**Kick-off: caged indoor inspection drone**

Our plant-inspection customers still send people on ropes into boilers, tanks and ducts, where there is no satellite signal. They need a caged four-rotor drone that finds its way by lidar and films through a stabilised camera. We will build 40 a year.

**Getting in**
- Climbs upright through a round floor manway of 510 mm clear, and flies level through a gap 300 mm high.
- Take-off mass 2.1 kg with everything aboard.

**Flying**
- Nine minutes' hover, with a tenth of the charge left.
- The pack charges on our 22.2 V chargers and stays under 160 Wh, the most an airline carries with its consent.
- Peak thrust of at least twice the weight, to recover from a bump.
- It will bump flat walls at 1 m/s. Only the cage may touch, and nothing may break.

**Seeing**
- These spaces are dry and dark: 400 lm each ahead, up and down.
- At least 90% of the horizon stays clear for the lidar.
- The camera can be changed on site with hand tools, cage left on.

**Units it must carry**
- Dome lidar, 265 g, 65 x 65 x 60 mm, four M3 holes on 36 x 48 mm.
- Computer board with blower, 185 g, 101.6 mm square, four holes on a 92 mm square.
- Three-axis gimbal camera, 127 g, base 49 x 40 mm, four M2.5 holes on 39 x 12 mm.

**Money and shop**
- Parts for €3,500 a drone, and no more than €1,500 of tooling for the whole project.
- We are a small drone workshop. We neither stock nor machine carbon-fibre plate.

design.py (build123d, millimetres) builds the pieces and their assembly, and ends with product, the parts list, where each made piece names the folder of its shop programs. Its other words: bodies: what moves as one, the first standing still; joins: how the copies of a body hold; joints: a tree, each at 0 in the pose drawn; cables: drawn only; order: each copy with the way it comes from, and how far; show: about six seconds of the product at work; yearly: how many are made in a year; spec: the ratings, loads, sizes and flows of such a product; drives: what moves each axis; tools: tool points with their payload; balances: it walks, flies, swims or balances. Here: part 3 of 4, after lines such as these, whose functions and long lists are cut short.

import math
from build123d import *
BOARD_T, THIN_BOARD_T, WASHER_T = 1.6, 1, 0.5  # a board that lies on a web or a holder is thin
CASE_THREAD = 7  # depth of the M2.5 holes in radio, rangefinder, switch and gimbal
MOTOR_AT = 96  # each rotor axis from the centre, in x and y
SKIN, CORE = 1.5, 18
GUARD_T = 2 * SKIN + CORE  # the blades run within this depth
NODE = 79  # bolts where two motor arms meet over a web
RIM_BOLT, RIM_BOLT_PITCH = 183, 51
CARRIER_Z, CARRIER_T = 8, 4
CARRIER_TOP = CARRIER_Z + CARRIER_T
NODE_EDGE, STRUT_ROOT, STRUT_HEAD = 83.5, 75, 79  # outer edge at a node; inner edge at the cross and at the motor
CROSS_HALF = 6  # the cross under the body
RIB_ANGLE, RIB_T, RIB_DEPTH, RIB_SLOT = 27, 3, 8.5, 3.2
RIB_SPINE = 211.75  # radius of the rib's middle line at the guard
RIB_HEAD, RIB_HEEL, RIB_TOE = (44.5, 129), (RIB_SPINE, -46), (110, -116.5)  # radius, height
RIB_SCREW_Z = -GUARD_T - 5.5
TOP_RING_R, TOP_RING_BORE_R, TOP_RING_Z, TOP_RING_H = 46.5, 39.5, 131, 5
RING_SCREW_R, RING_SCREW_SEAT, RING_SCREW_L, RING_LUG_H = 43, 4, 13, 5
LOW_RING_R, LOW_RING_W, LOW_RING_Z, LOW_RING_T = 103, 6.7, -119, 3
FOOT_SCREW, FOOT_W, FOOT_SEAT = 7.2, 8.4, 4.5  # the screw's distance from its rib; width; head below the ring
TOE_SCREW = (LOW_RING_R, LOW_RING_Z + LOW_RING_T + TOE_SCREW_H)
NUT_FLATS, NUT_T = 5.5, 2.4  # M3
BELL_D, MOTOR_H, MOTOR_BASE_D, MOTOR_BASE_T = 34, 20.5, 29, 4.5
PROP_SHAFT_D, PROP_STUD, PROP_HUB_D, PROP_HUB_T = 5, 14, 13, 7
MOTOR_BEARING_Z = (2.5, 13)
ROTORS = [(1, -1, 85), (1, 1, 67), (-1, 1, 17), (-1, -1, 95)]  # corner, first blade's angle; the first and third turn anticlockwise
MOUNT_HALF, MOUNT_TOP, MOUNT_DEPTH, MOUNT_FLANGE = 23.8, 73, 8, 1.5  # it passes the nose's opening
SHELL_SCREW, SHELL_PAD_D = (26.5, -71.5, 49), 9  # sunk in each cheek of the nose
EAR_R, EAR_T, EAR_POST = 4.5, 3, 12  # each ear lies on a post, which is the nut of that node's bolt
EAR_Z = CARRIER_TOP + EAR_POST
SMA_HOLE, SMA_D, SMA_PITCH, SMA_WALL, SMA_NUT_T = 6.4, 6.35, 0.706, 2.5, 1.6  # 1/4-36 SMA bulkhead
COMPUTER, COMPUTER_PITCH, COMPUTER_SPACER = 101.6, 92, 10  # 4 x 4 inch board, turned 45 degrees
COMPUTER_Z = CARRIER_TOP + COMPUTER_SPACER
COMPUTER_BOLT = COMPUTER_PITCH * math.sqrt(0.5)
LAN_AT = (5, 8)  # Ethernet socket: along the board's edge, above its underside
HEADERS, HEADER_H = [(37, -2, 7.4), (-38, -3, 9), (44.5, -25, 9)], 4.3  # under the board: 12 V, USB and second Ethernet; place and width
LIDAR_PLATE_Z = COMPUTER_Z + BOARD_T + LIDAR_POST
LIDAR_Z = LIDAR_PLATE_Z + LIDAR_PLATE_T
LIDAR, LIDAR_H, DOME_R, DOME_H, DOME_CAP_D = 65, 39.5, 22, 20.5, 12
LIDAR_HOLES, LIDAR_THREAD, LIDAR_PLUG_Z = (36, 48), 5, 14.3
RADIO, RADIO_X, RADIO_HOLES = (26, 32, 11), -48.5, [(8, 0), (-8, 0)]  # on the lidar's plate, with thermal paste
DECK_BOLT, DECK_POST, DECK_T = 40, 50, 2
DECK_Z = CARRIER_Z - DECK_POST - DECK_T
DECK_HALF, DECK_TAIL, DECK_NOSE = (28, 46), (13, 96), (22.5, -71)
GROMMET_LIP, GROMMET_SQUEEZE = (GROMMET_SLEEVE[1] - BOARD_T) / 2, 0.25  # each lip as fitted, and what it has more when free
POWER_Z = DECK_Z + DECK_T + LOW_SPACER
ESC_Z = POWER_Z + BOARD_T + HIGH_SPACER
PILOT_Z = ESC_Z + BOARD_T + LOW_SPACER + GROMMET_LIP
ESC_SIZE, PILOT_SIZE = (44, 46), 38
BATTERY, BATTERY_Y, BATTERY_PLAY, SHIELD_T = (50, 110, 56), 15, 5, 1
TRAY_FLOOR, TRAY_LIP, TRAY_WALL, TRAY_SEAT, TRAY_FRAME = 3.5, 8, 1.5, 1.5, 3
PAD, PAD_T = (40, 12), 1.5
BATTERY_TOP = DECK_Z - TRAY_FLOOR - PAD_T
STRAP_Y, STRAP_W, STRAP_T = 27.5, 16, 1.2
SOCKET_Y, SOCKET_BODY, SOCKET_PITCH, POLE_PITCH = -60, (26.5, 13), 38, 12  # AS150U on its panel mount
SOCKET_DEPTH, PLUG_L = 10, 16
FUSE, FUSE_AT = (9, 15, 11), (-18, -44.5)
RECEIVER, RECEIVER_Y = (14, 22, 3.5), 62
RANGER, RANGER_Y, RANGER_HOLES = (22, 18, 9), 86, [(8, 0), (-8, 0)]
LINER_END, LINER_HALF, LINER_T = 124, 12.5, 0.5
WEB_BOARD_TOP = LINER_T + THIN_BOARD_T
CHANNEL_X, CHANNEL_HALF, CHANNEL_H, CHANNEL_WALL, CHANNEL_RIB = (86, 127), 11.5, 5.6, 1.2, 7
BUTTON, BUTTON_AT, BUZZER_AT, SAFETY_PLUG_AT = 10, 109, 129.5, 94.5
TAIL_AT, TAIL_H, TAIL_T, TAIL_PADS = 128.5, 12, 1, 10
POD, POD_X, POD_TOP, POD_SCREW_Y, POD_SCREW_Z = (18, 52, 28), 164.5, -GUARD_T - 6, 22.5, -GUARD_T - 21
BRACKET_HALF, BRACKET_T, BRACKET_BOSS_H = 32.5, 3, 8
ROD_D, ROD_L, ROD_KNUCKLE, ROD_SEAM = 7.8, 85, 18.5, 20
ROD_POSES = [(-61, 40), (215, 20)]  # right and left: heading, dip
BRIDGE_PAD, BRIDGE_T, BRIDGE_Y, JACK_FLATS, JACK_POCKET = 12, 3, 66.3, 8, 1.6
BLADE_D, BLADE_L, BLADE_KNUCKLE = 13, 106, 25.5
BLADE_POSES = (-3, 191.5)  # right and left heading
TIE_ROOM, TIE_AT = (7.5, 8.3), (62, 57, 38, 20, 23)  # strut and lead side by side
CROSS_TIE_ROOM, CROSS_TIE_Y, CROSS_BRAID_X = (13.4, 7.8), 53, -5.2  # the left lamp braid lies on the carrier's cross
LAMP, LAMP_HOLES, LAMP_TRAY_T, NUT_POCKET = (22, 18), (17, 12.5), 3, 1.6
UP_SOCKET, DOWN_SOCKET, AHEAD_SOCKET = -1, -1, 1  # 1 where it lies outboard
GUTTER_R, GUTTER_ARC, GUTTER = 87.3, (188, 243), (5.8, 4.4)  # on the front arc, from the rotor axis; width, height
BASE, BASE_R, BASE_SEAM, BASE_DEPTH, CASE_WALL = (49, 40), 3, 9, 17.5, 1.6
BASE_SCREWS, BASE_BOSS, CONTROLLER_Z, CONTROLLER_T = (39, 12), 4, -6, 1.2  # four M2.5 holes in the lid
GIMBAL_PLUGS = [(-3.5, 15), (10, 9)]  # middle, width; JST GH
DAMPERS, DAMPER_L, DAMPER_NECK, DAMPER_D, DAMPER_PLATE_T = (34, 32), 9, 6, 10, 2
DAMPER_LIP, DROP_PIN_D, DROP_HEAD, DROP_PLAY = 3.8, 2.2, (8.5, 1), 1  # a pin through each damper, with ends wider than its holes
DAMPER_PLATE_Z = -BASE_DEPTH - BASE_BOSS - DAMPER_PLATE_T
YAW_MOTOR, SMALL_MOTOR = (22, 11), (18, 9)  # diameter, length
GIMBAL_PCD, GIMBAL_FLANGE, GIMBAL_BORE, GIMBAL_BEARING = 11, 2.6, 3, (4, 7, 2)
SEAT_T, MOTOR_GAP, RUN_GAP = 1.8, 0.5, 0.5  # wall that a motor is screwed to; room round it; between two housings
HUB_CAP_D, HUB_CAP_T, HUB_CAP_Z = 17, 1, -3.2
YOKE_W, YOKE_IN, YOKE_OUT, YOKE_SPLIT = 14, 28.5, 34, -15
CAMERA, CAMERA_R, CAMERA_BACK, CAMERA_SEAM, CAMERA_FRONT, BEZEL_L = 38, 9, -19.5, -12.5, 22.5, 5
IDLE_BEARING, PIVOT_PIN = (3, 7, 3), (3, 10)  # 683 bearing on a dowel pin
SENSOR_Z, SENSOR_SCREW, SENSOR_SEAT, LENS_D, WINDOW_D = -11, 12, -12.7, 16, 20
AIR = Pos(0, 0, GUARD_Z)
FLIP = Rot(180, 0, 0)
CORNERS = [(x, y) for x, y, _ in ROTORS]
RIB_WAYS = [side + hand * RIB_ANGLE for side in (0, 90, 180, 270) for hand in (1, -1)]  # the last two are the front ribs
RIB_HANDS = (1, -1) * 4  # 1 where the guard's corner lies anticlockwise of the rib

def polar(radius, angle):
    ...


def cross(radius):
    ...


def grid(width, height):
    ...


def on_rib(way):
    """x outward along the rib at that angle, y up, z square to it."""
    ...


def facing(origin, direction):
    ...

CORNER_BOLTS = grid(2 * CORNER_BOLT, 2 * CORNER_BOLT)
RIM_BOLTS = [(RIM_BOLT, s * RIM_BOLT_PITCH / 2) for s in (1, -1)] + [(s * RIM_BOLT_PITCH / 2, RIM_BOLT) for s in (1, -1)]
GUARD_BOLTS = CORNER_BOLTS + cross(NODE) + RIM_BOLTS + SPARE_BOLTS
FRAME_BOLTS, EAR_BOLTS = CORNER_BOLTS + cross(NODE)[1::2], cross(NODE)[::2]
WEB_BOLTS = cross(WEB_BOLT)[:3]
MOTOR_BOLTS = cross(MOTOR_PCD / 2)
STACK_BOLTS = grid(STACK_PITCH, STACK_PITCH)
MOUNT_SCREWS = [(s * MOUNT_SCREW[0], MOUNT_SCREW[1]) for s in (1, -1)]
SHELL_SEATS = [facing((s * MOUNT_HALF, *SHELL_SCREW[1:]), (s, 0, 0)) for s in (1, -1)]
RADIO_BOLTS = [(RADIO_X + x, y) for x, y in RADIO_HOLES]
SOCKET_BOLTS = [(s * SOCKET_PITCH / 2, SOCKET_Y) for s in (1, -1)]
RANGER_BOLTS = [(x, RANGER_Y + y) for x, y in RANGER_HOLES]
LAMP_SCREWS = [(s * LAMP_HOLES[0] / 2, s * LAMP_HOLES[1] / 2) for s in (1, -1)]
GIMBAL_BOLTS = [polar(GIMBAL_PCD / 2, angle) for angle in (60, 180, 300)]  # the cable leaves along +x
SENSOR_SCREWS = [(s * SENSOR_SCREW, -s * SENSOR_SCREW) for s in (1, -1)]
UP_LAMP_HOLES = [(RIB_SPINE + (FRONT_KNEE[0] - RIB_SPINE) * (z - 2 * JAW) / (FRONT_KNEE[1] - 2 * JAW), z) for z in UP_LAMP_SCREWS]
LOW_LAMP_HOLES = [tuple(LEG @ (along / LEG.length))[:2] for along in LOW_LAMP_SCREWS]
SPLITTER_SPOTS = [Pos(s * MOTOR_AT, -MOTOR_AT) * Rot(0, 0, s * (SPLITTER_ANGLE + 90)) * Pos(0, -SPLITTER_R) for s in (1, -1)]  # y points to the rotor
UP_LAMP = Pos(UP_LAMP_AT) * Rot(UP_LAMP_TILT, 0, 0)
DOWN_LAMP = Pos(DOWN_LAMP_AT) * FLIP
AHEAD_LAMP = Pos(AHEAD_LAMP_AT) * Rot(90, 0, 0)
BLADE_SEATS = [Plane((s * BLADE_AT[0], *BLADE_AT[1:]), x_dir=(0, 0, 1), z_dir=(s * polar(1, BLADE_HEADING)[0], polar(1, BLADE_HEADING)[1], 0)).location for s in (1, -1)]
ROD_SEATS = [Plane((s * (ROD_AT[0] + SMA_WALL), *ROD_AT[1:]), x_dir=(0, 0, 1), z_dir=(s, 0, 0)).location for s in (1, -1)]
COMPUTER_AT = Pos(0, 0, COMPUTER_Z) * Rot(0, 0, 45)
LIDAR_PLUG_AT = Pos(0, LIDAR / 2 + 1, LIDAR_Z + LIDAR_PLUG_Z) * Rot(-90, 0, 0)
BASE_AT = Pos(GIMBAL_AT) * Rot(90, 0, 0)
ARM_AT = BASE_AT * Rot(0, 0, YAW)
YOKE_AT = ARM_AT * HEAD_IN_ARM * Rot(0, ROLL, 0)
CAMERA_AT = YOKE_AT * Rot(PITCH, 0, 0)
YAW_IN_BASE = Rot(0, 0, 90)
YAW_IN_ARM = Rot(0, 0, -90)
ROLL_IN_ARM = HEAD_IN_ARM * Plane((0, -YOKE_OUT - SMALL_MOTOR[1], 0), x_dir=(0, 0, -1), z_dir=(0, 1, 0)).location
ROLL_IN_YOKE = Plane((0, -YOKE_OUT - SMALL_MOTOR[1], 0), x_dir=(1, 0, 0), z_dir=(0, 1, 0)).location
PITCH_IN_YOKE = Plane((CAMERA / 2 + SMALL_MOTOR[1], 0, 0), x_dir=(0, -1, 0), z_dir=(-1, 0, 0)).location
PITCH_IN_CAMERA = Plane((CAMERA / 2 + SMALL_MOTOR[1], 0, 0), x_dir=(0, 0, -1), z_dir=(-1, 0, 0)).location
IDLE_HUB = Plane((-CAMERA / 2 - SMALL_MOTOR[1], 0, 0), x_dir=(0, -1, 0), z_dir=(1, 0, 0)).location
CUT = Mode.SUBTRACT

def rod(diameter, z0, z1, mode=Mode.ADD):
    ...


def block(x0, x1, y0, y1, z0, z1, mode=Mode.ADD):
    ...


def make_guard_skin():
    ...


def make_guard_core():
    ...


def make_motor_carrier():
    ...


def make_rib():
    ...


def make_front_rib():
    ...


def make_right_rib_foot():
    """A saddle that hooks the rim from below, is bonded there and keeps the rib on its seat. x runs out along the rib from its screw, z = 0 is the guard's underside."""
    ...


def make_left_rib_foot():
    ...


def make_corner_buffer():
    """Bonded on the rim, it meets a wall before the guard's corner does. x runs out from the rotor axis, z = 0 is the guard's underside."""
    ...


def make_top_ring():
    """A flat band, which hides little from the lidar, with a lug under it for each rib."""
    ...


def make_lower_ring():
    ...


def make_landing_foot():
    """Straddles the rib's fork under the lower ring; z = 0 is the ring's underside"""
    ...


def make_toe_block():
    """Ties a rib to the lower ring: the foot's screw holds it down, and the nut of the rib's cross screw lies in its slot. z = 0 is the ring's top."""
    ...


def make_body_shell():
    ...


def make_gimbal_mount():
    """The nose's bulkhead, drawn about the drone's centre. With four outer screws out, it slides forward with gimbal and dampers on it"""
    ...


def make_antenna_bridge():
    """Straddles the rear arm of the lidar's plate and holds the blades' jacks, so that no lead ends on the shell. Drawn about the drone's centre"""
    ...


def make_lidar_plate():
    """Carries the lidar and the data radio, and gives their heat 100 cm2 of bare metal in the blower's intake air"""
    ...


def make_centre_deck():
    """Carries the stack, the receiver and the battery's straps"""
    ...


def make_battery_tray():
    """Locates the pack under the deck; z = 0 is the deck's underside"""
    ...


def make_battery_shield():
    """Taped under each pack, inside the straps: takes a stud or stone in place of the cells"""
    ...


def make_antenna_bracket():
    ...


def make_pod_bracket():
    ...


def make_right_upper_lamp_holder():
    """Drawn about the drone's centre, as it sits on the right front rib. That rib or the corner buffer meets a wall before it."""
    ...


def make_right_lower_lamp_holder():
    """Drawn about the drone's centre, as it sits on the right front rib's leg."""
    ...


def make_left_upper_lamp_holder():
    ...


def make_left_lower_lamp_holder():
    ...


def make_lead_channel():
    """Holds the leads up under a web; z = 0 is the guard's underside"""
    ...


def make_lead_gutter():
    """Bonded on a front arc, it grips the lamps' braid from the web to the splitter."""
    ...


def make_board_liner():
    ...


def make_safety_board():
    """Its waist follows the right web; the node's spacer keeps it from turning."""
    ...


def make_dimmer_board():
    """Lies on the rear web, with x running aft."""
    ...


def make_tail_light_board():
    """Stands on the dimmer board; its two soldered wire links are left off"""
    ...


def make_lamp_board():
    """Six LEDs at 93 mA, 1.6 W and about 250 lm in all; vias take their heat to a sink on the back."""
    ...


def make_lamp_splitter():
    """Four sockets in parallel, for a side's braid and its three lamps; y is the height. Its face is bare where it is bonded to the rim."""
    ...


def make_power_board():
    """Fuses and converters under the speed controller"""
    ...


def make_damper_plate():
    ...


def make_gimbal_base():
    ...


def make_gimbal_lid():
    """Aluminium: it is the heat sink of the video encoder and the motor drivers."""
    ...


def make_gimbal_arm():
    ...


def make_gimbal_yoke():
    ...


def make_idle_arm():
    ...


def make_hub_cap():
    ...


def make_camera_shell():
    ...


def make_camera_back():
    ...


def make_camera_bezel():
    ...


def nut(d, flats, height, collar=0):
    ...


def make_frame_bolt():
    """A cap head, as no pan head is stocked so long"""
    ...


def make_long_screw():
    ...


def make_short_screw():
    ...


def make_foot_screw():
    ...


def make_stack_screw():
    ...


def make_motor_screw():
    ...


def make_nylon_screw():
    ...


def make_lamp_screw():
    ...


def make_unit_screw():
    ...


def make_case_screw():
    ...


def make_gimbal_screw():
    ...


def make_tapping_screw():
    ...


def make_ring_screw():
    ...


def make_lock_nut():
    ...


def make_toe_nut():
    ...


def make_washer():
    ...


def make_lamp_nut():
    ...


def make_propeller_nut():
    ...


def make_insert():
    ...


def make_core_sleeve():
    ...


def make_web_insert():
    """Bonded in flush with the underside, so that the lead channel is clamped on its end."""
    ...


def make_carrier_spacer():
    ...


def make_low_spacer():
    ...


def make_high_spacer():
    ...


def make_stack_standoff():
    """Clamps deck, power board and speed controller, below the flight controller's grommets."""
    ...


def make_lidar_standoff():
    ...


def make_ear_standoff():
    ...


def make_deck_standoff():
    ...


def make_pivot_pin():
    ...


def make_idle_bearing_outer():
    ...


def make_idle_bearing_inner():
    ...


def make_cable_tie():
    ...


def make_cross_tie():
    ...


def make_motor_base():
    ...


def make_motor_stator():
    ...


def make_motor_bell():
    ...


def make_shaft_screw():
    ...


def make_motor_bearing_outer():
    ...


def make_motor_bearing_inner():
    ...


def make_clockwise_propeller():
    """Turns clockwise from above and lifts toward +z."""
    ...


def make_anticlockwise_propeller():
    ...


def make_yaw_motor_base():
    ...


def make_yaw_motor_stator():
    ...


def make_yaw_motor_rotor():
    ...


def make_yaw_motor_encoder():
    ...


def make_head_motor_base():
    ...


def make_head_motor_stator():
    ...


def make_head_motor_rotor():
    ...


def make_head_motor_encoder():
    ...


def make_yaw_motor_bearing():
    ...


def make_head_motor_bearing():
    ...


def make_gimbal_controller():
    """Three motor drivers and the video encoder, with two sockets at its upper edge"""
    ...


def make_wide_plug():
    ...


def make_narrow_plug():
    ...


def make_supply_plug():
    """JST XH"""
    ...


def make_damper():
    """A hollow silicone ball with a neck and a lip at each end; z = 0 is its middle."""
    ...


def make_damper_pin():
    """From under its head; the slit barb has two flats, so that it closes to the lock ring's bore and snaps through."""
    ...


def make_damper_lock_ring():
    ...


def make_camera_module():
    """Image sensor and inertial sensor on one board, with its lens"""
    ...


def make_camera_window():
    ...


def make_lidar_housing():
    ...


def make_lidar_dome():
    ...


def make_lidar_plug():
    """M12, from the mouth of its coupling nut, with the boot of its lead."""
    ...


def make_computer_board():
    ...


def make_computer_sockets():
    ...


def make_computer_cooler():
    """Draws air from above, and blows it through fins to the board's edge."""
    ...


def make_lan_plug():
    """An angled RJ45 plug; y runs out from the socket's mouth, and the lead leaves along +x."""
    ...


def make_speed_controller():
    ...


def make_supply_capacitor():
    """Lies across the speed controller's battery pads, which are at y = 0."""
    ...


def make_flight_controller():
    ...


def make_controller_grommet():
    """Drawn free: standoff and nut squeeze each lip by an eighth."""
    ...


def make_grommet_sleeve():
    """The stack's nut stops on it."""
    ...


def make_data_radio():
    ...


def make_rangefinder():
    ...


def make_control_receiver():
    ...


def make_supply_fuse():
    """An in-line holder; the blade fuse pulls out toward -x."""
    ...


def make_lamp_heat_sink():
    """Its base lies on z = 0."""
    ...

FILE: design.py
def make_ethernet_switch():
    """z = 0 is its top face, with the data socket."""
    with BuildPart() as unit:
        with BuildSketch():
            RectangleRounded(*POD[:2], 1.2)
        extrude(amount=-POD[2])
        block(1.6, 6.4, -22, -9, -4, 0, CUT)
        with Locations([facing((POD[0] / 2, s * POD_SCREW_Y, POD_SCREW_Z - POD_TOP), (-1, 0, 0)) for s in (1, -1)]):
            rod(2.5, 0, CASE_THREAD, CUT)
    return unit.part


def make_switch_data_plug():
    with BuildPart() as plug:
        block(1.6, 6.4, -22, -9, -4, 2.5)
    return plug.part


def make_switch_power_plug():
    with BuildPart() as plug:
        block(0, 5, POD[1] / 2, POD[1] / 2 + 5, -9, -2)
    return plug.part


def make_safety_button():
    with BuildPart() as button:
        with BuildSketch():
            RectangleRounded(BUTTON, BUTTON, 1)
        extrude(amount=3.5)
        rod(6.5, 3.5, 5.5)
        fillet(button.edges().group_by(Axis.Z)[-1], 0.6)
        with GridLocations(7.6, BUTTON + 1.6, 2, 2):  # legs
            block(-0.5, 0.5, -1, 1, 0, 0.3)
    return button.part

def make_battery():
    with BuildPart() as pack:
        block(-BATTERY[0] / 2, BATTERY[0] / 2, -BATTERY[1] / 2, BATTERY[1] / 2, -BATTERY[2], 0)
        fillet(pack.edges(), 3)
    return pack.part


def make_battery_pad():
    """Lies on the tray where a strap presses, and keeps the pack from sliding."""
    with BuildPart() as pad:
        with BuildSketch():
            RectangleRounded(*PAD, 2)
        extrude(amount=PAD_T)
    return pad.part


def make_battery_strap():
    """Closed round deck, tray, pack and shield; z = 0 is the deck's top. Its buckle and overlap are left off"""
    lip, bottom, half = -DECK_T - TRAY_FLOOR - TRAY_LIP, -DECK_T - TRAY_FLOOR - PAD_T - BATTERY[2] - SHIELD_T, BATTERY[0] / 2
    with BuildPart() as strap:
        with BuildSketch(Plane.XZ) as loop:
            Polygon((DECK_HALF[0], 0), (-DECK_HALF[0], 0), (-DECK_HALF[0], lip), (-half, bottom), (half, bottom), (DECK_HALF[0], lip), align=None)
            inside = loop.sketch
            offset(amount=STRAP_T)
            add(inside, mode=CUT)
        extrude(amount=STRAP_W / 2, both=True)
    return strap.part


def make_battery_socket():
    """AS150U on its panel mount, whose flange bears on z = 0 from below."""
    with BuildPart() as socket:
        with BuildSketch():
            SlotOverall(SOCKET_PITCH + 8, SOCKET_BODY[1] + 3)
            with GridLocations(SOCKET_PITCH, 0, 2, 1):
                Circle(1.25, mode=CUT)
        extrude(amount=-5)
        with BuildSketch(Plane.XY.offset(DECK_T)):
            RectangleRounded(*SOCKET_BODY, 3)
        extrude(amount=-DECK_T - SOCKET_DEPTH)
        block(-11, 11, -4.5, 4.5, -SOCKET_DEPTH, -1.5, CUT)
    return socket.part


def make_battery_plug():
    with BuildPart() as plug:
        with BuildSketch():
            RectangleRounded(*SOCKET_BODY, 3)
        extrude(amount=-PLUG_L)
        block(-11, 11, -4.51, 4.51, 0, SOCKET_DEPTH - 2)
    return plug.part


def make_antenna_bulkhead():
    """SMA jack; z = 0 is the outer face of its wall."""
    with BuildPart() as jack:
        with BuildSketch(Plane.XY.offset(-SMA_WALL)):
            RegularPolygon(JACK_FLATS / 2, 6, major_radius=False)
        extrude(amount=-2)
        rod(SMA_D, -SMA_WALL, 7)
        rod(3.5, -SMA_WALL - 7, -SMA_WALL)
    return jack.part


def make_bulkhead_nut():
    return nut(SMA_D, 8, SMA_NUT_T)


def make_blade_antenna_base():
    with BuildPart() as base:
        rod(11, SMA_NUT_T, 8)
        with PolarLocations(5.6, 24):  # knurl
            rod(0.8, SMA_NUT_T, 7, CUT)
        rod(BLADE_D, 8, BLADE_KNUCKLE - 7.5)
        block(-2, 2, -4, 4, 8, BLADE_KNUCKLE)
        with Locations(facing((0, 0, BLADE_KNUCKLE), (1, 0, 0))):
            rod(8, -2, 2)
        rod(SMA_D, 0, 7.5, CUT)
    return base.part


def make_blade_antenna():
    """From its knuckle along +x: a round root that flattens into an upright blade."""
    with BuildPart() as blade:
        for x, width, height in ((-3.5, BLADE_D, BLADE_D), (22, BLADE_D, BLADE_D), (38, 8.5, 14), (BLADE_L, 4.2, 11)):
            with BuildSketch(Plane.YZ.offset(x)):
                Ellipse(height / 2, width / 2, rotation=90)
        loft(ruled=True)
        block(-4, 4.3, -BLADE_D, BLADE_D, -2, 2, CUT)
        for s in (1, -1):  # ends of the knuckle's rivet
            rod(3.4, s * (BLADE_D / 2 - 0.8), s * BLADE_D, CUT)
            rod(2.6, s * (BLADE_D / 2 - 0.8), s * (BLADE_D / 2 - 0.3))
    return blade.part


def make_rod_antenna_base():
    with BuildPart() as base:
        rod(9, SMA_NUT_T, ROD_KNUCKLE - 6)
        block(-1.2, 1.2, -3, 3, ROD_KNUCKLE - 6, ROD_KNUCKLE)
        with Locations(facing((0, 0, ROD_KNUCKLE), (1, 0, 0))):
            rod(6, -1.2, 1.2)
            rod(2, -3.5, 3.5)
        rod(SMA_D, 0, 7.5, CUT)
    return base.part


def make_rod_antenna():
    """From its knuckle along +z."""
    seams = [(ROD_D / 2 - depth, z + along) for z in (ROD_SEAM, ROD_L - 6.5) for depth, along in ((0, -0.5), (0.4, 0), (0, 0.5))]
    with BuildPart() as whip:
        with BuildSketch(Plane.XZ):
            with BuildLine():
                CenterArc((0, 0), ROD_D / 2, -90, 90)
                Polyline((ROD_D / 2, 0), *seams, (ROD_D / 2 - 0.3, ROD_L - 1.5), (ROD_D / 2 - 1.5, ROD_L), (0, ROD_L), (0, -ROD_D / 2))
            make_face()
        revolve(axis=Axis.Z)
        block(-1.2, 1.2, -ROD_D, ROD_D, -ROD_D, 3.3, CUT)
        with Locations(facing((0, 0, 0), (1, 0, 0))):
            rod(2, -ROD_D, ROD_D, CUT)
    return whip.part


# Where the copies lie
def spots(points, z, turn=Rot(0, 0, 0)):
    return [AIR * Pos(x, y, z) * turn for x, y in points]


def through_rib(way, hand, radius, z, seat=RIB_T / 2):
    """A screw that crosses a rib toward the guard's nearest corner."""
    return AIR * on_rib(way) * Pos(radius, z, hand * seat) * Rot(90 - 90 * hand, 0, 0)


def on_strut(side, hand, along, z=CARRIER_TOP - TIE_ROOM[1]):
    """x along an inner strut of the carrier, y from just outside it toward the body."""
    return AIR * Rot(0, 0, side) * Pos(hand * CROSS_HALF, -STRUT_ROOT) * Rot(0, 0, -hand * STRUT_LEAN) * Pos(hand * (along - CROSS_HALF), -3.3, z)


def left(place):
    return Pos(-2 * place.position.X, 0, 0) * place


RIBS = list(zip(RIB_WAYS, RIB_HANDS))
MOTORS = spots(grid(2 * MOTOR_AT, 2 * MOTOR_AT), CARRIER_Z, FLIP)
PROP_Z = CARRIER_Z - MOTOR_H - PROP_HUB_T
PROPS = [AIR * Pos(x * MOTOR_AT, y * MOTOR_AT, PROP_Z) * Rot(0, 0, angle) for x, y, angle in ROTORS]
MOTOR_BEARINGS = [motor * Pos(0, 0, z) for motor in MOTORS for z in MOTOR_BEARING_Z]
RIB_PLACES = [AIR * on_rib(way) * Pos(0, 0, -RIB_T / 2) for way in RIB_WAYS]
RIB_FEET = [AIR * Rot(0, 0, way) * Pos(RIB_SPINE, 0, -GUARD_T) for way in RIB_WAYS]
RIB_SCREWS = [through_rib(*rib, RIB_SPINE, RIB_SCREW_Z) for rib in RIBS]
RING_SCREWS = [through_rib(*rib, RING_SCREW_R, RIB_HEAD[1], RING_SCREW_SEAT) for rib in RIBS]
HOLDER_SCREWS = [through_rib(*rib, *hole) for rib in RIBS[6:] for hole in UP_LAMP_HOLES + LOW_LAMP_HOLES]
FEET = [AIR * Rot(0, 0, way) * Pos(LOW_RING_R, 0, LOW_RING_Z) * Rot(0, 0, -90 * hand) for way, hand in RIBS]
TOE_BLOCKS = [place * Pos(0, 0, LOW_RING_T) for place in FEET]
TOE_SCREWS = [through_rib(way, -hand, *TOE_SCREW) for way, hand in RIBS]
LAMPS = [AIR * place * Rot(0, 0, 90 - 90 * s * side) for lamp, side in ((UP_LAMP, UP_SOCKET), (DOWN_LAMP, DOWN_SOCKET), (AHEAD_LAMP, AHEAD_SOCKET)) for place, s in ((lamp, 1), (left(lamp), -1))]
LAMP_BOLTS = [lamp * Pos(x, y, THIN_BOARD_T) for lamp in LAMPS for x, y in LAMP_SCREWS]
BULKHEADS = [AIR * seat for seat in BLADE_SEATS + ROD_SEATS]
BLADES = [AIR * Pos((seat * Pos(0, 0, BLADE_KNUCKLE)).position) * Rot(0, 0, heading) for seat, heading in zip(BLADE_SEATS, BLADE_POSES)]
ROD_WAYS = [Plane(Rot(0, 0, heading) * Rot(0, 90 + dip, 0)).z_dir for heading, dip in ROD_POSES]
ROD_BASES = [Plane(seat.origin, x_dir=seat.z_dir.cross(along), z_dir=seat.z_dir).location for seat, along in zip(map(Plane, BULKHEADS[2:]), ROD_WAYS)]
RODS = [Plane((base * Pos(0, 0, ROD_KNUCKLE)).position, x_dir=Plane(base).x_dir, z_dir=along).location for base, along in zip(ROD_BASES, ROD_WAYS)]
STRUT_LEAN = math.degrees(math.atan2(STRUT_HEAD - STRUT_ROOT, STRUT_HEAD - CROSS_HALF))
TIES = [
    *[on_strut(side, hand, TIE_AT[0]) for side, hand in ((0, 1), (0, -1), (180, 1), (180, -1))], on_strut(90, -1, TIE_AT[1]),
    # the right lamp braid runs in front of one strut, and on top of two
    on_strut(0, 1, TIE_AT[2]) * Pos(0, 3.6) * Rot(0, 0, 180), on_strut(90, -1, TIE_AT[3], CARRIER_Z),
    on_strut(180, -1, TIE_AT[4], CARRIER_Z) * Pos(0, 1.8) * Rot(0, 0, -45) * Pos(0, -TIE_ROOM[0] / 2),
]
CROSS_TIES = [AIR * Pos(CROSS_HALF + 0.2, s * CROSS_TIE_Y, CARRIER_Z) * Rot(0, 0, 90) for s in (1, -1)]
BASE_PLACE, ARM_PLACE, YOKE_PLACE, CAMERA_PLACE = (AIR * place for place in (BASE_AT, ARM_AT, YOKE_AT, CAMERA_AT))
STATORS = [BASE_PLACE * YAW_IN_BASE, ARM_PLACE * ROLL_IN_ARM, YOKE_PLACE * PITCH_IN_YOKE]
TURNERS = [ARM_PLACE * YAW_IN_ARM, YOKE_PLACE * ROLL_IN_YOKE, CAMERA_PLACE * PITCH_IN_CAMERA]
LENGTHS = [YAW_MOTOR[1], SMALL_MOTOR[1], SMALL_MOTOR[1]]
GIMBAL_BEARINGS = [place * Pos(0, 0, z) for place, length in zip(STATORS, LENGTHS) for z in (0.5, length - GIMBAL_FLANGE - 0.2 - GIMBAL_BEARING[2])]
GIMBAL_SCREWS = [screw_place for stator, turner, length in zip(STATORS, TURNERS, LENGTHS) for screw_place in [stator * Pos(x, y, -SEAT_T) * FLIP for x, y in GIMBAL_BOLTS] + [turner * Pos(x, y, length + SEAT_T) for x, y in GIMBAL_BOLTS]]
IDLE_PLACE = YOKE_PLACE * IDLE_HUB
IDLE_SEAT = IDLE_PLACE * Pos(0, 0, SMALL_MOTOR[1] - 1 - IDLE_BEARING[2])
IDLE_SCREW = YOKE_PLACE * facing((YOKE_SPLIT - 3.5, -(YOKE_IN + YOKE_OUT) / 2, 0), (-1, 0, 0))
PLUG_PLACES = [BASE_PLACE * Pos(x, BASE[1] / 2 - 2, CONTROLLER_Z + 2) * Rot(-90, 0, 0) for x, _ in GIMBAL_PLUGS]
DAMPER_PLACES = [BASE_PLACE * Pos(x, y, DAMPER_PLATE_Z - DAMPER_L / 2) for x, y in grid(*DAMPERS)]
HEADER_PLUGS = [AIR * COMPUTER_AT * Pos(x, y, -HEADER_H) * FLIP for x, y, _ in HEADERS]
POD_PLACE = AIR * Pos(POD_X, 0, POD_TOP)
POD_SCREWS = [AIR * facing((POD_X + POD[0] / 2 + BRACKET_T, s * POD_SCREW_Y, POD_SCREW_Z), (1, 0, 0)) for s in (1, -1)]
DECK_TOP = DECK_Z + DECK_T
SPLITTERS = [AIR * spot * Rot(0, 0, 180) * Rot(90, 0, 0) * Pos(0, 0, -THIN_BOARD_T) for spot in SPLITTER_SPOTS]
GUTTERS = [AIR * Pos(s * MOTOR_AT, -MOTOR_AT) * Rot(0, 0, start) for s, start in ((1, GUTTER_ARC[0]), (-1, 180 - GUTTER_ARC[1]))]
SHELL_SCREWS = [AIR * seat * Pos(0, 0, SHELL_SCREW[0] - MOUNT_HALF) for seat in SHELL_SEATS]
WEBS = [AIR, AIR * Rot(0, 0, 90)]  # right and rear
BUFFERS = [AIR * Pos(x * MOTOR_AT, y * MOTOR_AT, -GUARD_T) * Rot(0, 0, math.degrees(math.atan2(y, x))) for x, y in CORNERS]

if __name__ == "__main__":
    skin, rib, front_rib, landing_foot, lamp_board = make_guard_skin(), make_rib(), make_front_rib(), make_landing_foot(), make_lamp_board()
    toe_block, toe_nut = make_toe_block(), make_toe_nut()
    lamp_sink, narrow_plug, damper_pin, lock_ring = make_lamp_heat_sink(), make_narrow_plug(), make_damper_pin(), make_damper_lock_ring()
    right_rib_foot, left_rib_foot, hub_cap, liner, channel = make_right_rib_foot(), make_left_rib_foot(), make_hub_cap(), make_board_liner(), make_lead_channel()
    motor_base, motor_stator, motor_bell, shaft_screw = make_motor_base(), make_motor_stator(), make_motor_bell(), make_shaft_screw()
    bearing_outer, bearing_inner = make_motor_bearing_outer(), make_motor_bearing_inner()
    anticlockwise, clockwise, propeller_nut = make_anticlockwise_propeller(), make_clockwise_propeller(), make_propeller_nut()
    head_base, head_stator, head_rotor, head_encoder = make_head_motor_base(), make_head_motor_stator(), make_head_motor_rotor(), make_head_motor_encoder()
    yaw_bearing, head_bearing, damper = make_yaw_motor_bearing(), make_head_motor_bearing(), make_damper()
    frame_bolt, long_screw, short_screw, foot_screw, stack_screw = make_frame_bolt(), make_long_screw(), make_short_screw(), make_foot_screw(), make_stack_screw()
    motor_screw, nylon_screw, lamp_screw, unit_screw = make_motor_screw(), make_nylon_screw(), make_lamp_screw(), make_unit_screw()
    gimbal_screw, tapping_screw, lock_nut, washer, lamp_nut = make_gimbal_screw(), make_tapping_screw(), make_lock_nut(), make_washer(), make_lamp_nut()
    case_screw, ring_screw, pad = make_case_screw(), make_ring_screw(), make_battery_pad()
    insert, ear_standoff, core_sleeve, web_insert = make_insert(), make_ear_standoff(), make_core_sleeve(), make_web_insert()
    carrier_spacer, low_spacer, high_spacer = make_carrier_spacer(), make_low_spacer(), make_high_spacer()
    lidar_standoff, deck_standoff, grommet, strap, tie = make_lidar_standoff(), make_deck_standoff(), make_controller_grommet(), make_battery_strap(), make_cable_tie()
    bulkhead, bulkhead_nut, splitter, gutter = make_antenna_bulkhead(), make_bulkhead_nut(), make_lamp_splitter(), make_lead_gutter()
    stack_standoff, grommet_sleeve, cross_tie = make_stack_standoff(), make_grommet_sleeve(), make_cross_tie()
    corner_buffer = make_corner_buffer()
    blade_base, blade, rod_base, whip = make_blade_antenna_base(), make_blade_antenna(), make_rod_antenna_base(), make_rod_antenna()
    assembly = Compound(children=[
        *[AIR * Pos(0, 0, z) * skin for z in (-GUARD_T, -SKIN)],  # Guard skin
        AIR * Pos(0, 0, SKIN - GUARD_T) * make_guard_core(),  # Guard core-1
        *[place * core_sleeve for place in spots(GUARD_BOLTS, SKIN - GUARD_T)],  # Core sleeve
        *[place * web_insert for place in spots(WEB_BOLTS, -GUARD_T)],  # Web insert
        *[place * corner_buffer for place in BUFFERS],  # Corner buffer
        *[web * liner for web in WEBS],  # Board liner
        WEBS[0] * Pos(0, 0, LINER_T) * make_safety_board(),  # Safety board-1
        WEBS[0] * Pos(BUTTON_AT, 0, WEB_BOARD_TOP) * make_safety_button(),  # Safety button-1
        WEBS[1] * Pos(0, 0, LINER_T) * make_dimmer_board(),  # Dimmer board-1
        AIR * Pos(0, TAIL_AT, WEB_BOARD_TOP) * Rot(0, 0, 180) * Rot(90, 0, 0) * make_tail_light_board(),  # Tail light board-1
        *[place * nylon_screw for place in spots(WEB_BOLTS[:2], WEB_BOARD_TOP)],  # Board screw
        *[web * Pos(0, 0, -GUARD_T) * channel for web in WEBS],  # Lead channel
        *[place * foot_screw for place in spots(WEB_BOLTS[:2], -GUARD_T - CHANNEL_H, FLIP)],  # Channel screw
        *[place * carrier_spacer for place in spots(CORNER_BOLTS + cross(NODE), 0)],  # Carrier spacer
        AIR * Pos(0, 0, CARRIER_Z) * make_motor_carrier(),  # Motor carrier-1
        *[place * frame_bolt for place in spots(FRAME_BOLTS, CARRIER_TOP)],  # Frame bolt
        *[place * lock_nut for place in spots(FRAME_BOLTS, -GUARD_T, FLIP)],  # Frame nut
        *[place * frame_bolt for place in spots(EAR_BOLTS, -GUARD_T - WASHER_T, FLIP)],  # Ear bolt
        *[place * washer for place in spots(EAR_BOLTS, -GUARD_T, FLIP) + spots(EAR_BOLTS, EAR_Z + EAR_T)],  # Ear washer
        *[place * ear_standoff for place in spots(EAR_BOLTS, CARRIER_TOP)],  # Ear standoff
        *[place * short_screw for place in spots(EAR_BOLTS, EAR_Z + EAR_T + WASHER_T)],  # Ear screw
        *[place * motor_base for place in MOTORS],  # Motor base
        *[place * motor_stator for place in MOTORS],  # Motor stator
        *[place * motor_bell for place in MOTORS],  # Motor bell
        *[place * bearing_outer for place in MOTOR_BEARINGS],  # Motor bearing outer
        *[place * bearing_inner for place in MOTOR_BEARINGS],  # Motor bearing inner
        *[place * Pos(0, 0, MOTOR_BEARING_Z[0]) * FLIP * shaft_screw for place in MOTORS],  # Motor shaft screw
        *[place * Pos(x, y, -CARRIER_T) * FLIP * motor_screw for place in MOTORS for x, y in MOTOR_BOLTS],  # Motor screw
        *[place * anticlockwise for place in PROPS[::2]],  # Anticlockwise propeller
        *[place * clockwise for place in PROPS[1::2]],  # Clockwise propeller
        *[place * FLIP * propeller_nut for place in PROPS],  # Propeller nut
        *[place * high_spacer for place in spots(cross(COMPUTER_BOLT), CARRIER_TOP)],  # Computer spacer
        AIR * COMPUTER_AT * make_computer_board(),  # Computer board-1
        AIR * COMPUTER_AT * make_computer_sockets(),  # Computer sockets-1
        AIR * COMPUTER_AT * make_computer_cooler(),  # Computer cooler-1
        AIR * COMPUTER_AT * Pos(LAN_AT[0], COMPUTER / 2, LAN_AT[1]) * make_lan_plug(),  # Network plug-1
        HEADER_PLUGS[0] * make_supply_plug(),  # Computer power plug-1
        *[place * narrow_plug for place in HEADER_PLUGS[1:]],  # Computer data plug
        *[place * long_screw for place in spots(cross(COMPUTER_BOLT), CARRIER_Z, FLIP)],  # Computer screw
        *[place * lidar_standoff for place in spots(cross(COMPUTER_BOLT), COMPUTER_Z + BOARD_T)],  # Lidar standoff
        AIR * Pos(0, 0, LIDAR_PLATE_Z) * make_lidar_plate(),  # Lidar plate-1
        *[place * short_screw for place in spots([(x, y) for x, y in cross(COMPUTER_BOLT) if y <= 0], LIDAR_Z)],  # Plate screw
        AIR * make_antenna_bridge(),  # Antenna bridge-1
        AIR * Pos(0, COMPUTER_BOLT, LIDAR_Z + BRIDGE_T) * washer,  # Bridge washer-1
        AIR * Pos(0, COMPUTER_BOLT, LIDAR_Z + BRIDGE_T + WASHER_T) * foot_screw,  # Bridge screw-1
        AIR * Pos(RADIO_X, 0, LIDAR_Z) * make_data_radio(),  # Data radio-1
        *[place * case_screw for place in spots(RADIO_BOLTS, LIDAR_PLATE_Z, FLIP)],  # Radio screw
        AIR * Pos(0, 0, LIDAR_Z) * make_lidar_housing(),  # Lidar housing-1
        AIR * Pos(0, 0, LIDAR_Z + LIDAR_H) * make_lidar_dome(),  # Lidar window-1
        *[place * washer for place in spots(grid(*LIDAR_HOLES), LIDAR_PLATE_Z, FLIP)],  # Lidar washer
        *[place * short_screw for place in spots(grid(*LIDAR_HOLES), LIDAR_PLATE_Z - WASHER_T, FLIP)],  # Lidar screw
        AIR * LIDAR_PLUG_AT * make_lidar_plug(),  # Lidar plug-1
        AIR * make_body_shell(),  # Body shell-1
        AIR * make_gimbal_mount(),  # Gimbal mount-1
        *[AIR * seat * insert for seat in SHELL_SEATS],  # Shell insert
        *[place * short_screw for place in SHELL_SCREWS],  # Shell screw
        *[place * insert for place in spots(MOUNT_SCREWS, CARRIER_TOP, FLIP)],  # Mount insert
        *[place * short_screw for place in spots(MOUNT_SCREWS, CARRIER_Z, FLIP)],  # Mount screw
        *[place * deck_standoff for place in spots(cross(DECK_BOLT), DECK_TOP)],  # Deck standoff
        *[place * short_screw for place in spots(cross(DECK_BOLT), CARRIER_TOP) + spots(cross(DECK_BOLT), DECK_Z - TRAY_SEAT, FLIP)],  # Deck screw
        AIR * Pos(0, 0, DECK_Z) * make_centre_deck(),  # Centre deck-1
        *[place * stack_screw for place in spots(STACK_BOLTS, DECK_Z, FLIP)],  # Stack screw
        *[place * low_spacer for place in spots(STACK_BOLTS, DECK_TOP)],  # Low spacer
        *[place * high_spacer for place in spots(STACK_BOLTS, POWER_Z + BOARD_T)],  # High spacer
        AIR * Pos(0, 0, POWER_Z) * make_power_board(),  # Power board-1
        AIR * Pos(0, 0, ESC_Z) * make_speed_controller(),  # Speed controller-1
        AIR * Pos(0, -ESC_SIZE[1] / 2, ESC_Z) * make_supply_capacitor(),  # Supply capacitor-1
        *[place * stack_standoff for place in spots(STACK_BOLTS, ESC_Z + BOARD_T)],  # Stack standoff
        AIR * Pos(0, 0, PILOT_Z) * make_flight_controller(),  # Flight controller-1
        *[place * grommet for place in spots(STACK_BOLTS, PILOT_Z)],  # Controller grommet
        *[place * grommet_sleeve for place in spots(STACK_BOLTS, PILOT_Z)],  # Grommet sleeve
        *[place * lock_nut for place in spots(STACK_BOLTS, PILOT_Z + BOARD_T + GROMMET_LIP)],  # Stack nut
        AIR * Pos(0, RECEIVER_Y, DECK_TOP) * make_control_receiver(),  # Control receiver-1
        AIR * Pos(0, RANGER_Y, DECK_Z) * FLIP * make_rangefinder(),  # Rangefinder-1
        AIR * Pos(0, SOCKET_Y, DECK_Z) * make_battery_socket(),  # Battery socket-1
        AIR * Pos(*FUSE_AT, DECK_TOP) * make_supply_fuse(),  # Supply fuse-1
        *[place * unit_screw for place in spots(SOCKET_BOLTS, DECK_TOP)],  # Unit screw
        *[place * case_screw for place in spots(RANGER_BOLTS, DECK_TOP) + POD_SCREWS],  # Case screw
        AIR * Pos(0, 0, DECK_Z) * make_battery_tray(),  # Battery tray-1
        *[AIR * Pos(0, s * STRAP_Y, BATTERY_TOP) * pad for s in (1, -1)],  # Anti-slip pad
        AIR * Pos(0, BATTERY_Y, BATTERY_TOP) * make_battery(),  # Battery-1
        AIR * Pos(0, BATTERY_Y, BATTERY_TOP - BATTERY[2] - SHIELD_T) * make_battery_shield(),  # Battery shield-1
        AIR * Pos(0, SOCKET_Y, DECK_Z - SOCKET_DEPTH) * make_battery_plug(),  # Battery plug-1
        *[AIR * Pos(0, s * STRAP_Y, DECK_TOP) * strap for s in (1, -1)],  # Battery strap
        AIR * Pos(0, RIM_BOLT, -GUARD_T) * make_antenna_bracket(),  # Antenna bracket-1
        AIR * Pos(RIM_BOLT, 0, -GUARD_T) * Rot(0, 0, -90) * make_pod_bracket(),  # Pod bracket-1
        *[place * insert for place in spots(RIM_BOLTS, -GUARD_T)],  # Bracket insert
        *[place * long_screw for place in spots(RIM_BOLTS, 0)],  # Rim screw
        POD_PLACE * make_ethernet_switch(),  # Ethernet switch-1
        POD_PLACE * make_switch_data_plug(),  # Switch data plug-1
        POD_PLACE * make_switch_power_plug(),  # Switch power plug-1
        *[place * bulkhead for place in BULKHEADS],  # Antenna bulkhead
        *[place * bulkhead_nut for place in BULKHEADS],  # Bulkhead nut
        *[place * blade_base for place in BULKHEADS[:2]],  # Blade antenna base
        *[place * blade for place in BLADES],  # Blade antenna
        *[place * rod_base for place in ROD_BASES],  # Rod antenna base
        *[place * whip for place in RODS],  # Rod antenna
        *[place * rib for place in RIB_PLACES[:6]],  # Rib
        *[place * front_rib for place in RIB_PLACES[6:]],  # Front rib
        *[place * right_rib_foot for place in RIB_FEET[::2]],  # Right rib foot
        *[place * left_rib_foot for place in RIB_FEET[1::2]],  # Left rib foot
        *[place * Pos(0, 0, -RIB_T) * insert for place in RIB_SCREWS],  # Rib insert
        *[place * short_screw for place in RIB_SCREWS],  # Rib screw
        AIR * Pos(0, 0, TOP_RING_Z) * make_top_ring(),  # Top ring-1
        *[place * ring_screw for place in RING_SCREWS],  # Ring screw
        AIR * Pos(0, 0, LOW_RING_Z) * make_lower_ring(),  # Lower ring-1
        *[place * toe_block for place in TOE_BLOCKS],  # Toe block

        *[place * Pos(FOOT_SCREW, 0) * FLIP * insert for place in TOE_BLOCKS],  # Toe insert
        *[place * nylon_screw for place in TOE_SCREWS],  # Toe screw
        *[place * Pos(0, 0, -FOOT_SCREW - (RIB_T + NUT_T) / 2) * Rot(0, 0, 90) * toe_nut for place in TOE_SCREWS],  # Toe nut
        *[place * landing_foot for place in FEET],  # Landing foot
        *[place * Pos(FOOT_SCREW, 0, -FOOT_SEAT) * FLIP * foot_screw for place in FEET],  # Foot screw
        AIR * make_right_upper_lamp_holder(),  # Right upper lamp holder-1
        AIR * make_left_upper_lamp_holder(),  # Left upper lamp holder-1
        AIR * make_right_lower_lamp_holder(),  # Right lower lamp holder-1
        AIR * make_left_lower_lamp_holder(),  # Left lower lamp holder-1
        *[place * tapping_screw for place in HOLDER_SCREWS],  # Holder screw
        *[place * lamp_board for place in LAMPS],  # Lamp board
        *[place * FLIP * lamp_sink for place in LAMPS],  # Lamp heat sink
        *[place * lamp_screw for place in LAMP_BOLTS],  # Lamp screw
        *[place * Pos(0, 0, NUT_POCKET - THIN_BOARD_T - LAMP_TRAY_T) * FLIP * lamp_nut for place in LAMP_BOLTS],  # Lamp nut
        *[place * splitter for place in SPLITTERS],  # Lamp splitter
        *[place * gutter for place in GUTTERS],  # Lead gutter
        *[place * tie for place in TIES],  # Cable tie
        *[place * cross_tie for place in CROSS_TIES],  # Cross tie
        *[place * damper for place in DAMPER_PLACES],  # Gimbal damper
        *[place * Pos(0, 0, DAMPER_L / 2 + DAMPER_LIP) * damper_pin for place in DAMPER_PLACES],  # Damper pin
        *[place * Pos(0, 0, -DAMPER_L / 2 - DAMPER_LIP - DROP_PLAY) * lock_ring for place in DAMPER_PLACES],  # Damper lock ring
        BASE_PLACE * Pos(0, 0, DAMPER_PLATE_Z) * make_damper_plate(),  # Damper plate-1
        BASE_PLACE * make_gimbal_base(),  # Gimbal base-1
        BASE_PLACE * make_gimbal_lid(),  # Gimbal lid-1
        BASE_PLACE * make_gimbal_controller(),  # Gimbal controller-1
        PLUG_PLACES[0] * make_wide_plug(),  # Gimbal data plug-1
        PLUG_PLACES[1] * narrow_plug,  # Gimbal power plug-1
        *[BASE_PLACE * Pos(x, y, DAMPER_PLATE_Z) * FLIP * case_screw for x, y in grid(*BASE_SCREWS)],  # Base screw
        STATORS[0] * make_yaw_motor_base(),  # Yaw motor base-1
        STATORS[0] * make_yaw_motor_stator(),  # Yaw motor stator-1
        STATORS[0] * make_yaw_motor_encoder(),  # Yaw motor encoder-1
        TURNERS[0] * make_yaw_motor_rotor(),  # Yaw motor rotor-1
        *[place * yaw_bearing for place in GIMBAL_BEARINGS[:2]],  # Yaw motor bearing
        *[place * head_base for place in STATORS[1:]],  # Head motor base
        *[place * head_stator for place in STATORS[1:]],  # Head motor stator
        *[place * head_encoder for place in STATORS[1:]],  # Head motor encoder
        *[place * head_rotor for place in TURNERS[1:]],  # Head motor rotor
        *[place * head_bearing for place in GIMBAL_BEARINGS[2:]],  # Head motor bearing
        *[place * gimbal_screw for place in GIMBAL_SCREWS],  # Gimbal screw
        ARM_PLACE * make_gimbal_arm(),  # Gimbal arm-1
        YOKE_PLACE * make_gimbal_yoke(),  # Gimbal yoke-1
        YOKE_PLACE * make_idle_arm(),  # Idle arm-1
        IDLE_SCREW * tapping_screw,  # Idle arm screw-1
        IDLE_SEAT * make_idle_bearing_outer(),  # Idle bearing outer-1
        IDLE_SEAT * make_idle_bearing_inner(),  # Idle bearing inner-1
        *[place * Pos(0, 0, HUB_CAP_Z) * hub_cap for place in STATORS[1:] + [IDLE_PLACE]],  # Hub cap
        CAMERA_PLACE * make_camera_shell(),  # Camera shell-1
        CAMERA_PLACE * make_camera_back(),  # Camera back-1
        CAMERA_PLACE * make_camera_bezel(),  # Camera bezel-1
        CAMERA_PLACE * make_camera_module(),  # Camera module-1
        CAMERA_PLACE * Pos(0, 0, CAMERA_FRONT - BEZEL_L + 2.2) * make_camera_window(),  # Camera window-1
        *[CAMERA_PLACE * Pos(x, y, SENSOR_SEAT) * FLIP * tapping_screw for x, y in SENSOR_SCREWS],  # Camera screw
        TURNERS[2] * Pos(0, 0, SMALL_MOTOR[1] + CAMERA - 5) * make_pivot_pin(),  # Pivot pin-1
    ])


# The product
def copies(piece, *numbers):
    """copies("Rib", 6) is Rib-1 to Rib-6, copies("Rib", 3, 4) only the third and fourth."""
    return [f"{piece}-{k}" for k in range(numbers[0] if len(numbers) > 1 else 1, numbers[-1] + 1)]


def point(place, x=0, y=0, z=0):
    return [round(v, 3) for v in (place * Pos(x, y, z)).position]


def way(place, x=0, y=0, z=1):
    return [round(v, 5) for v in (place * Pos(x, y, z)).position - place.position]


def made(folder, material, finish):
    return {"folder": folder, "material": material, "finish": finish}


def unit(name, material, finish, grams, *threads, **more):
    return {"bought": name, "material": material, "finish": finish, "grams": grams, **({"threads": list(threads)} if threads else {}), **more}


def tapped(d, pitch, start, end, male=False):
    return {"male": male, "d": d, "pitch": pitch, "from": list(start), "to": list(end)}


def tapped_holes(d, pitch, holes, z0, z1):
    return [tapped(d, pitch, (x, y, z0), (x, y, z1)) for x, y in holes]


def put(names, direction=None, travel=30):
    return {"put": [names] if isinstance(names, str) else names, **({"from": list(direction), "travel": travel} if direction else {})}


def one_by_one(names, places, travel=30, z=1):
    """Each copy comes in along its own axis."""
    return [put(name, way(place, z=z), travel) for name, place in zip(names, places)]


def group(name, *steps):
    return {"group": name, "steps": list(steps)}


UP, DOWN, AHEAD, AFT = (0, 0, 1), (0, 0, -1), (0, -1, 0), (0, 1, 0)
CARBON, SHELL_GREY, BLACK, GIMBAL_GREY = "#5a5760 plastic", "#646068 plastic", "#29272d plastic", "#45434b plastic"
STEEL_SCREW = {"finish": "stainless steel"}
ALLOY_SCREW = {"material": "aluminium 7075-T6", "finish": "plain aluminium"}
BLACK_SCREW = {"finish": "blackened steel"}
NYLON_SCREW = {"material": "PA6", "finish": "white plastic"}
MOTOR = "brushless outrunner motor 2806.5, 1300 KV, 38 A, shaft 5, M3 on 19"
GIMBAL_UNIT = "three-axis 4K gimbal camera, complete with a brushless motor on each axis, controller and harness, Ethernet, 11 to 25.2 V, 5 W, 12 W peak"
LIDAR_UNIT = "dome lidar Livox Mid-360, 9 to 27 V, 6.5 W"
COMPUTER_UNIT = "4 x 4 inch computer board with memory, drive, blower, and USB and second Ethernet on headers, 12 V 25 W"
ESC_UNIT = "four-channel speed controller 55 A, 6S, with current shunt and 1000 uF 35 V capacitor"
PILOT_UNIT = "flight controller 30.5 x 30.5 with inertial sensors and sleeved grommets, 5 V"
SWITCH_UNIT = "five-port Ethernet switch with plugs, 7 to 44 V, 1 W"
BLADE_UNIT, ROD_UNIT, BULKHEAD_UNIT = "blade antenna 5 GHz, SMA", "rod antenna 2.4 GHz, SMA", "SMA bulkhead jack with nut"
SPACER = "aluminium round spacer M3 x {}, plain, outside 6"
RIB_NAMES = copies("Rib", 6) + copies("Front rib", 2)
RIB_FOOT_NAMES = [f"{hand} rib foot-{k}" for k in range(1, 5) for hand in ("Right", "Left")]
PROP_NAMES = [f"{hand} propeller-{k}" for k in (1, 2) for hand in ("Anticlockwise", "Clockwise")]
HOLDER_NAMES = [f"{hand} {level} lamp holder-1" for level in ("upper", "lower") for hand in ("Right", "Left")]
HEADER_NAMES = ["Computer power plug-1", *copies("Computer data plug", 2)]
YAW_FIXED = ["Yaw motor base-1", "Yaw motor stator-1", "Yaw motor encoder-1", *copies("Yaw motor bearing", 2)]


def motor_fixed(k):
    return [f"Motor base-{k}", f"Motor stator-{k}", *copies("Motor bearing outer", 2 * k - 1, 2 * k)]


def motor_turning(k):
    return [f"Motor bell-{k}", f"Motor shaft screw-{k}", *copies("Motor bearing inner", 2 * k - 1, 2 * k)]


def head_fixed(k):
    return [f"Head motor base-{k}", f"Head motor stator-{k}", f"Head motor encoder-{k}", *copies("Head motor bearing", 2 * k - 1, 2 * k)]


def lamp_steps(k):
    normal, back = way(LAMPS[k - 1]), way(LAMPS[k - 1], z=-1)
    return [
        group(f"lamp board {k}", put(f"Lamp board-{k}"), put(f"Lamp heat sink-{k}", back)),
        put(copies("Lamp nut", 2 * k - 1, 2 * k), back, 8), put(f"@lamp board {k}", normal), put(copies("Lamp screw", 2 * k - 1, 2 * k), normal),
    ]


def outward(k):
    return [*polar(1, RIB_WAYS[k]), 0]


def rib_steps(k):
    """A rib slides into its notch and is held there while its foot, with the insert already in it, is bonded and screwed on."""
    axis = way(RIB_SCREWS[k])
    return [
        group(f"rib foot {k + 1}", put(RIB_FOOT_NAMES[k]), put(f"Rib insert-{k + 1}", axis)),
        put(RIB_NAMES[k], outward(k), 180),
        {"put": [f"@rib foot {k + 1}"], "path": [[0, 0, -GUARD_T - 1], [-20 * v for v in axis], [70 * v for v in outward(k)]]},
        put(f"Rib screw-{k + 1}", axis),
    ]


def toe_steps(k):
    return [
        group(f"toe block {k}", put(f"Toe block-{k}"), put(f"Toe insert-{k}", DOWN), put(f"Toe nut-{k}", UP, 12)),
        put(f"@toe block {k}", UP, 20), put(f"Toe screw-{k}", way(TOE_SCREWS[k - 1]), 20),
    ]


PIECES = {
    "Guard skin": made("guard_skin", "phenolic laminate", CARBON),
    "Guard core": made("guard_core", "foam", "#b9b8b4 plastic"),  # rigid PMI foam of 75 kg/m3
    "Motor carrier": made("motor_carrier", "phenolic laminate", CARBON),
    "Rib": made("rib", "phenolic laminate", CARBON),
    "Front rib": made("front_rib", "phenolic laminate", CARBON),
    "Lower ring": made("lower_ring", "phenolic laminate", CARBON),
    "Centre deck": made("centre_deck", "phenolic laminate", CARBON),
    "Battery shield": made("battery_shield", "phenolic laminate", CARBON),
    "Damper plate": made("damper_plate", "phenolic laminate", CARBON),
    "Lidar plate": made("lidar_plate", "aluminium 6061-T6", "black anodised"),
    "Body shell": made("body_shell", "PA12", SHELL_GREY),
    "Top ring": made("top_ring", "PA12", BLACK),
    **{name: made(name.lower().replace(" ", "_"), "PA12", SHELL_GREY) for name in ("Right rib foot", "Left rib foot", "Right upper lamp holder", "Left upper lamp holder", "Right lower lamp holder", "Left lower lamp holder")},
    **{name: made(name.lower().replace(" ", "_"), "PA12", BLACK) for name in ("Landing foot", "Toe block", "Corner buffer", "Battery tray", "Antenna bracket", "Pod bracket", "Lead channel", "Lead gutter", "Gimbal mount", "Antenna bridge")},
    "Board liner": made("board_liner", "PET", BLACK),
    **{name: made(name.lower().replace(" ", "_"), "FR4", "black plastic") for name in ("Safety board", "Dimmer board", "Tail light board", "Lamp board", "Lamp splitter", "Power board")},
    "Motor base": unit(MOTOR, "aluminium 7075", "black anodised", 6, *tapped_holes(3, 0.5, MOTOR_BOLTS, 0, MOTOR_BASE_T)),
    "Motor stator": unit(MOTOR, "copper on silicon steel", "copper", 19),
    "Motor bell": unit(MOTOR, "aluminium and steel", "grey anodised", 19.5, tapped(PROP_SHAFT_D, 0.8, (0, 0, MOTOR_H), (0, 0, MOTOR_H + PROP_STUD), male=True)),
    "Motor bearing outer": unit(MOTOR, "bearing steel", "bronze", 0.7),
    "Motor bearing inner": unit(MOTOR, "bearing steel", "steel", 0.3),
    "Motor shaft screw": unit(MOTOR, "steel", "steel", 0.5),
    "Anticlockwise propeller": unit("propeller 6 x 4, three blades, anticlockwise", "PC", "#f3f2ec plastic", 6),
    "Clockwise propeller": unit("propeller 6 x 4, three blades, clockwise", "PC", "#f3f2ec plastic", 6),
    **{name: unit(GIMBAL_UNIT, "PC-ABS", GIMBAL_GREY, grams) for name, grams in (
        ("Gimbal base", 8), ("Gimbal arm", 8), ("Gimbal yoke", 7), ("Idle arm", 5), ("Hub cap", 0.3), ("Camera shell", 9), ("Camera back", 4), ("Camera bezel", 5),
    )},
    "Gimbal lid": unit(GIMBAL_UNIT, "aluminium", "#45434b paint", 22, *tapped_holes(2.5, 0.45, grid(*BASE_SCREWS), -BASE_DEPTH - BASE_BOSS, CASE_THREAD - BASE_DEPTH - BASE_BOSS)),
    "Yaw motor base": unit(GIMBAL_UNIT, "aluminium", "black anodised", 2.5),
    "Yaw motor stator": unit(GIMBAL_UNIT, "copper on silicon steel", "copper", 6),
    "Yaw motor encoder": unit(GIMBAL_UNIT, "FR4", "green plastic", 0.2),
    "Yaw motor rotor": unit(GIMBAL_UNIT, "aluminium and steel", "grey anodised", 6),
    "Head motor base": unit(GIMBAL_UNIT, "aluminium", "black anodised", 1.6),
    "Head motor stator": unit(GIMBAL_UNIT, "copper on silicon steel", "copper", 2.2),
    "Head motor encoder": unit(GIMBAL_UNIT, "FR4", "green plastic", 0.1),
    "Head motor rotor": unit(GIMBAL_UNIT, "aluminium and steel", "grey anodised", 3.6),
    **{name: unit(GIMBAL_UNIT, "bearing steel", "steel", grams) for name, grams in (
        ("Yaw motor bearing", 0.3), ("Head motor bearing", 0.3), ("Idle bearing outer", 0.3), ("Idle bearing inner", 0.1), ("Pivot pin", 0.5),
    )},
    **{name: unit(GIMBAL_UNIT, "steel", "blackened steel", grams) for name, grams in (("Gimbal screw", 0.1), ("Idle arm screw", 0.4), ("Camera screw", 0.4))},
    "Gimbal controller": unit(GIMBAL_UNIT, "FR4", "green plastic", 8),
    "Camera module": unit(GIMBAL_UNIT, "FR4 and glass", "black plastic", 14),
    "Camera window": unit(GIMBAL_UNIT, "glass", "clear", 0.8),
    "Gimbal data plug": unit("JST GH plug, 10 ways", "PA6", "white plastic", 0.4),
    "Gimbal power plug": unit("JST GH plug, 4 ways", "PA6", "white plastic", 0.2),
    "Gimbal damper": unit("gimbal damper ball 10 x 9 for 6 mm holes", "silicone", "black rubber", 0.7),
    "Damper pin": unit("anti-drop pin 2.2 x 20 for gimbal dampers", "acetal (POM)", "black plastic", 0.2),
    "Damper lock ring": unit("snap-on lock ring for an anti-drop pin", "acetal (POM)", "black plastic", 0.1),
    "Lidar housing": unit(LIDAR_UNIT, "aluminium", "#d9dce2 paint", 235, *tapped_holes(3, 0.5, grid(*LIDAR_HOLES), 0, LIDAR_THREAD), tapped(12, 1, (0, LIDAR / 2, LIDAR_PLUG_Z), (0, LIDAR / 2 + 8, LIDAR_PLUG_Z), male=True)),
    "Lidar window": unit(LIDAR_UNIT, "PC", "#1f5f86 plastic", 30),
    "Lidar plug": unit("M12 cable plug, 12 ways", "brass and TPU", "black plastic", 17, tapped(12, 1, (0, 0, 0), (0, 0, 7))),
    "Computer board": unit(COMPUTER_UNIT, "FR4", "black plastic", 100),
    "Computer sockets": unit(COMPUTER_UNIT, "steel", "steel", 20),
    "Computer cooler": unit(COMPUTER_UNIT, "copper and PBT", "black plastic", 65),
    "Network plug": unit("RJ45 plug, angled, with power breakout", "PC", "#4a484e plastic", 4),
    "Computer power plug": unit("JST XH plug, 2 ways, 3 A", "PA6", "white plastic", 0.2),
    "Computer data plug": unit("JST GH plug, 4 ways", "PA6", "white plastic", 0.2),
    "Speed controller": unit(ESC_UNIT, "FR4", "#23305c plastic", 16),
    "Supply capacitor": unit(ESC_UNIT, "aluminium", "black plastic", 3),
    "Flight controller": unit(PILOT_UNIT, "FR4", "#23305c plastic", 9),
    "Controller grommet": unit(PILOT_UNIT, "silicone", "blue rubber", 0.1),
    "Grommet sleeve": unit(PILOT_UNIT, "stainless steel", "stainless steel", 0.18),
    "Data radio": unit("5 GHz Ethernet data radio, 7 to 30 V, 4 W", "aluminium", "black anodised", 18, *tapped_holes(2.5, 0.45, RADIO_HOLES, 0, CASE_THREAD)),
    "Control receiver": unit("2.4 GHz diversity radio-control receiver with two antenna sockets, on foam tape, 5 V", "FR4", "black plastic", 2),
    "Rangefinder": unit("time-of-flight rangefinder, 5 V", "PC", "black plastic", 5, *tapped_holes(2.5, 0.45, RANGER_HOLES, 0, CASE_THREAD)),
    "Ethernet switch": unit(SWITCH_UNIT, "ABS", "black plastic", 22, *[tapped(2.5, 0.45, (POD[0] / 2, s * POD_SCREW_Y, POD_SCREW_Z - POD_TOP), (POD[0] / 2 - CASE_THREAD, s * POD_SCREW_Y, POD_SCREW_Z - POD_TOP)) for s in (1, -1)]),
    "Switch data plug": unit(SWITCH_UNIT, "PA6", "white plastic", 0.4),
    "Switch power plug": unit(SWITCH_UNIT, "PA6", "#e0a050 plastic", 0.4),
    "Battery": unit("high-energy lithium polymer battery 6S, 22.2 V, 6.5 Ah, 12C, 25C in bursts, with protection and thermistor", "lithium polymer", "#303036 plastic", 620),
    "Anti-slip pad": unit("self-adhesive anti-slip pad 40 x 12 x 1.5", "silicone", "black rubber", 0.8),
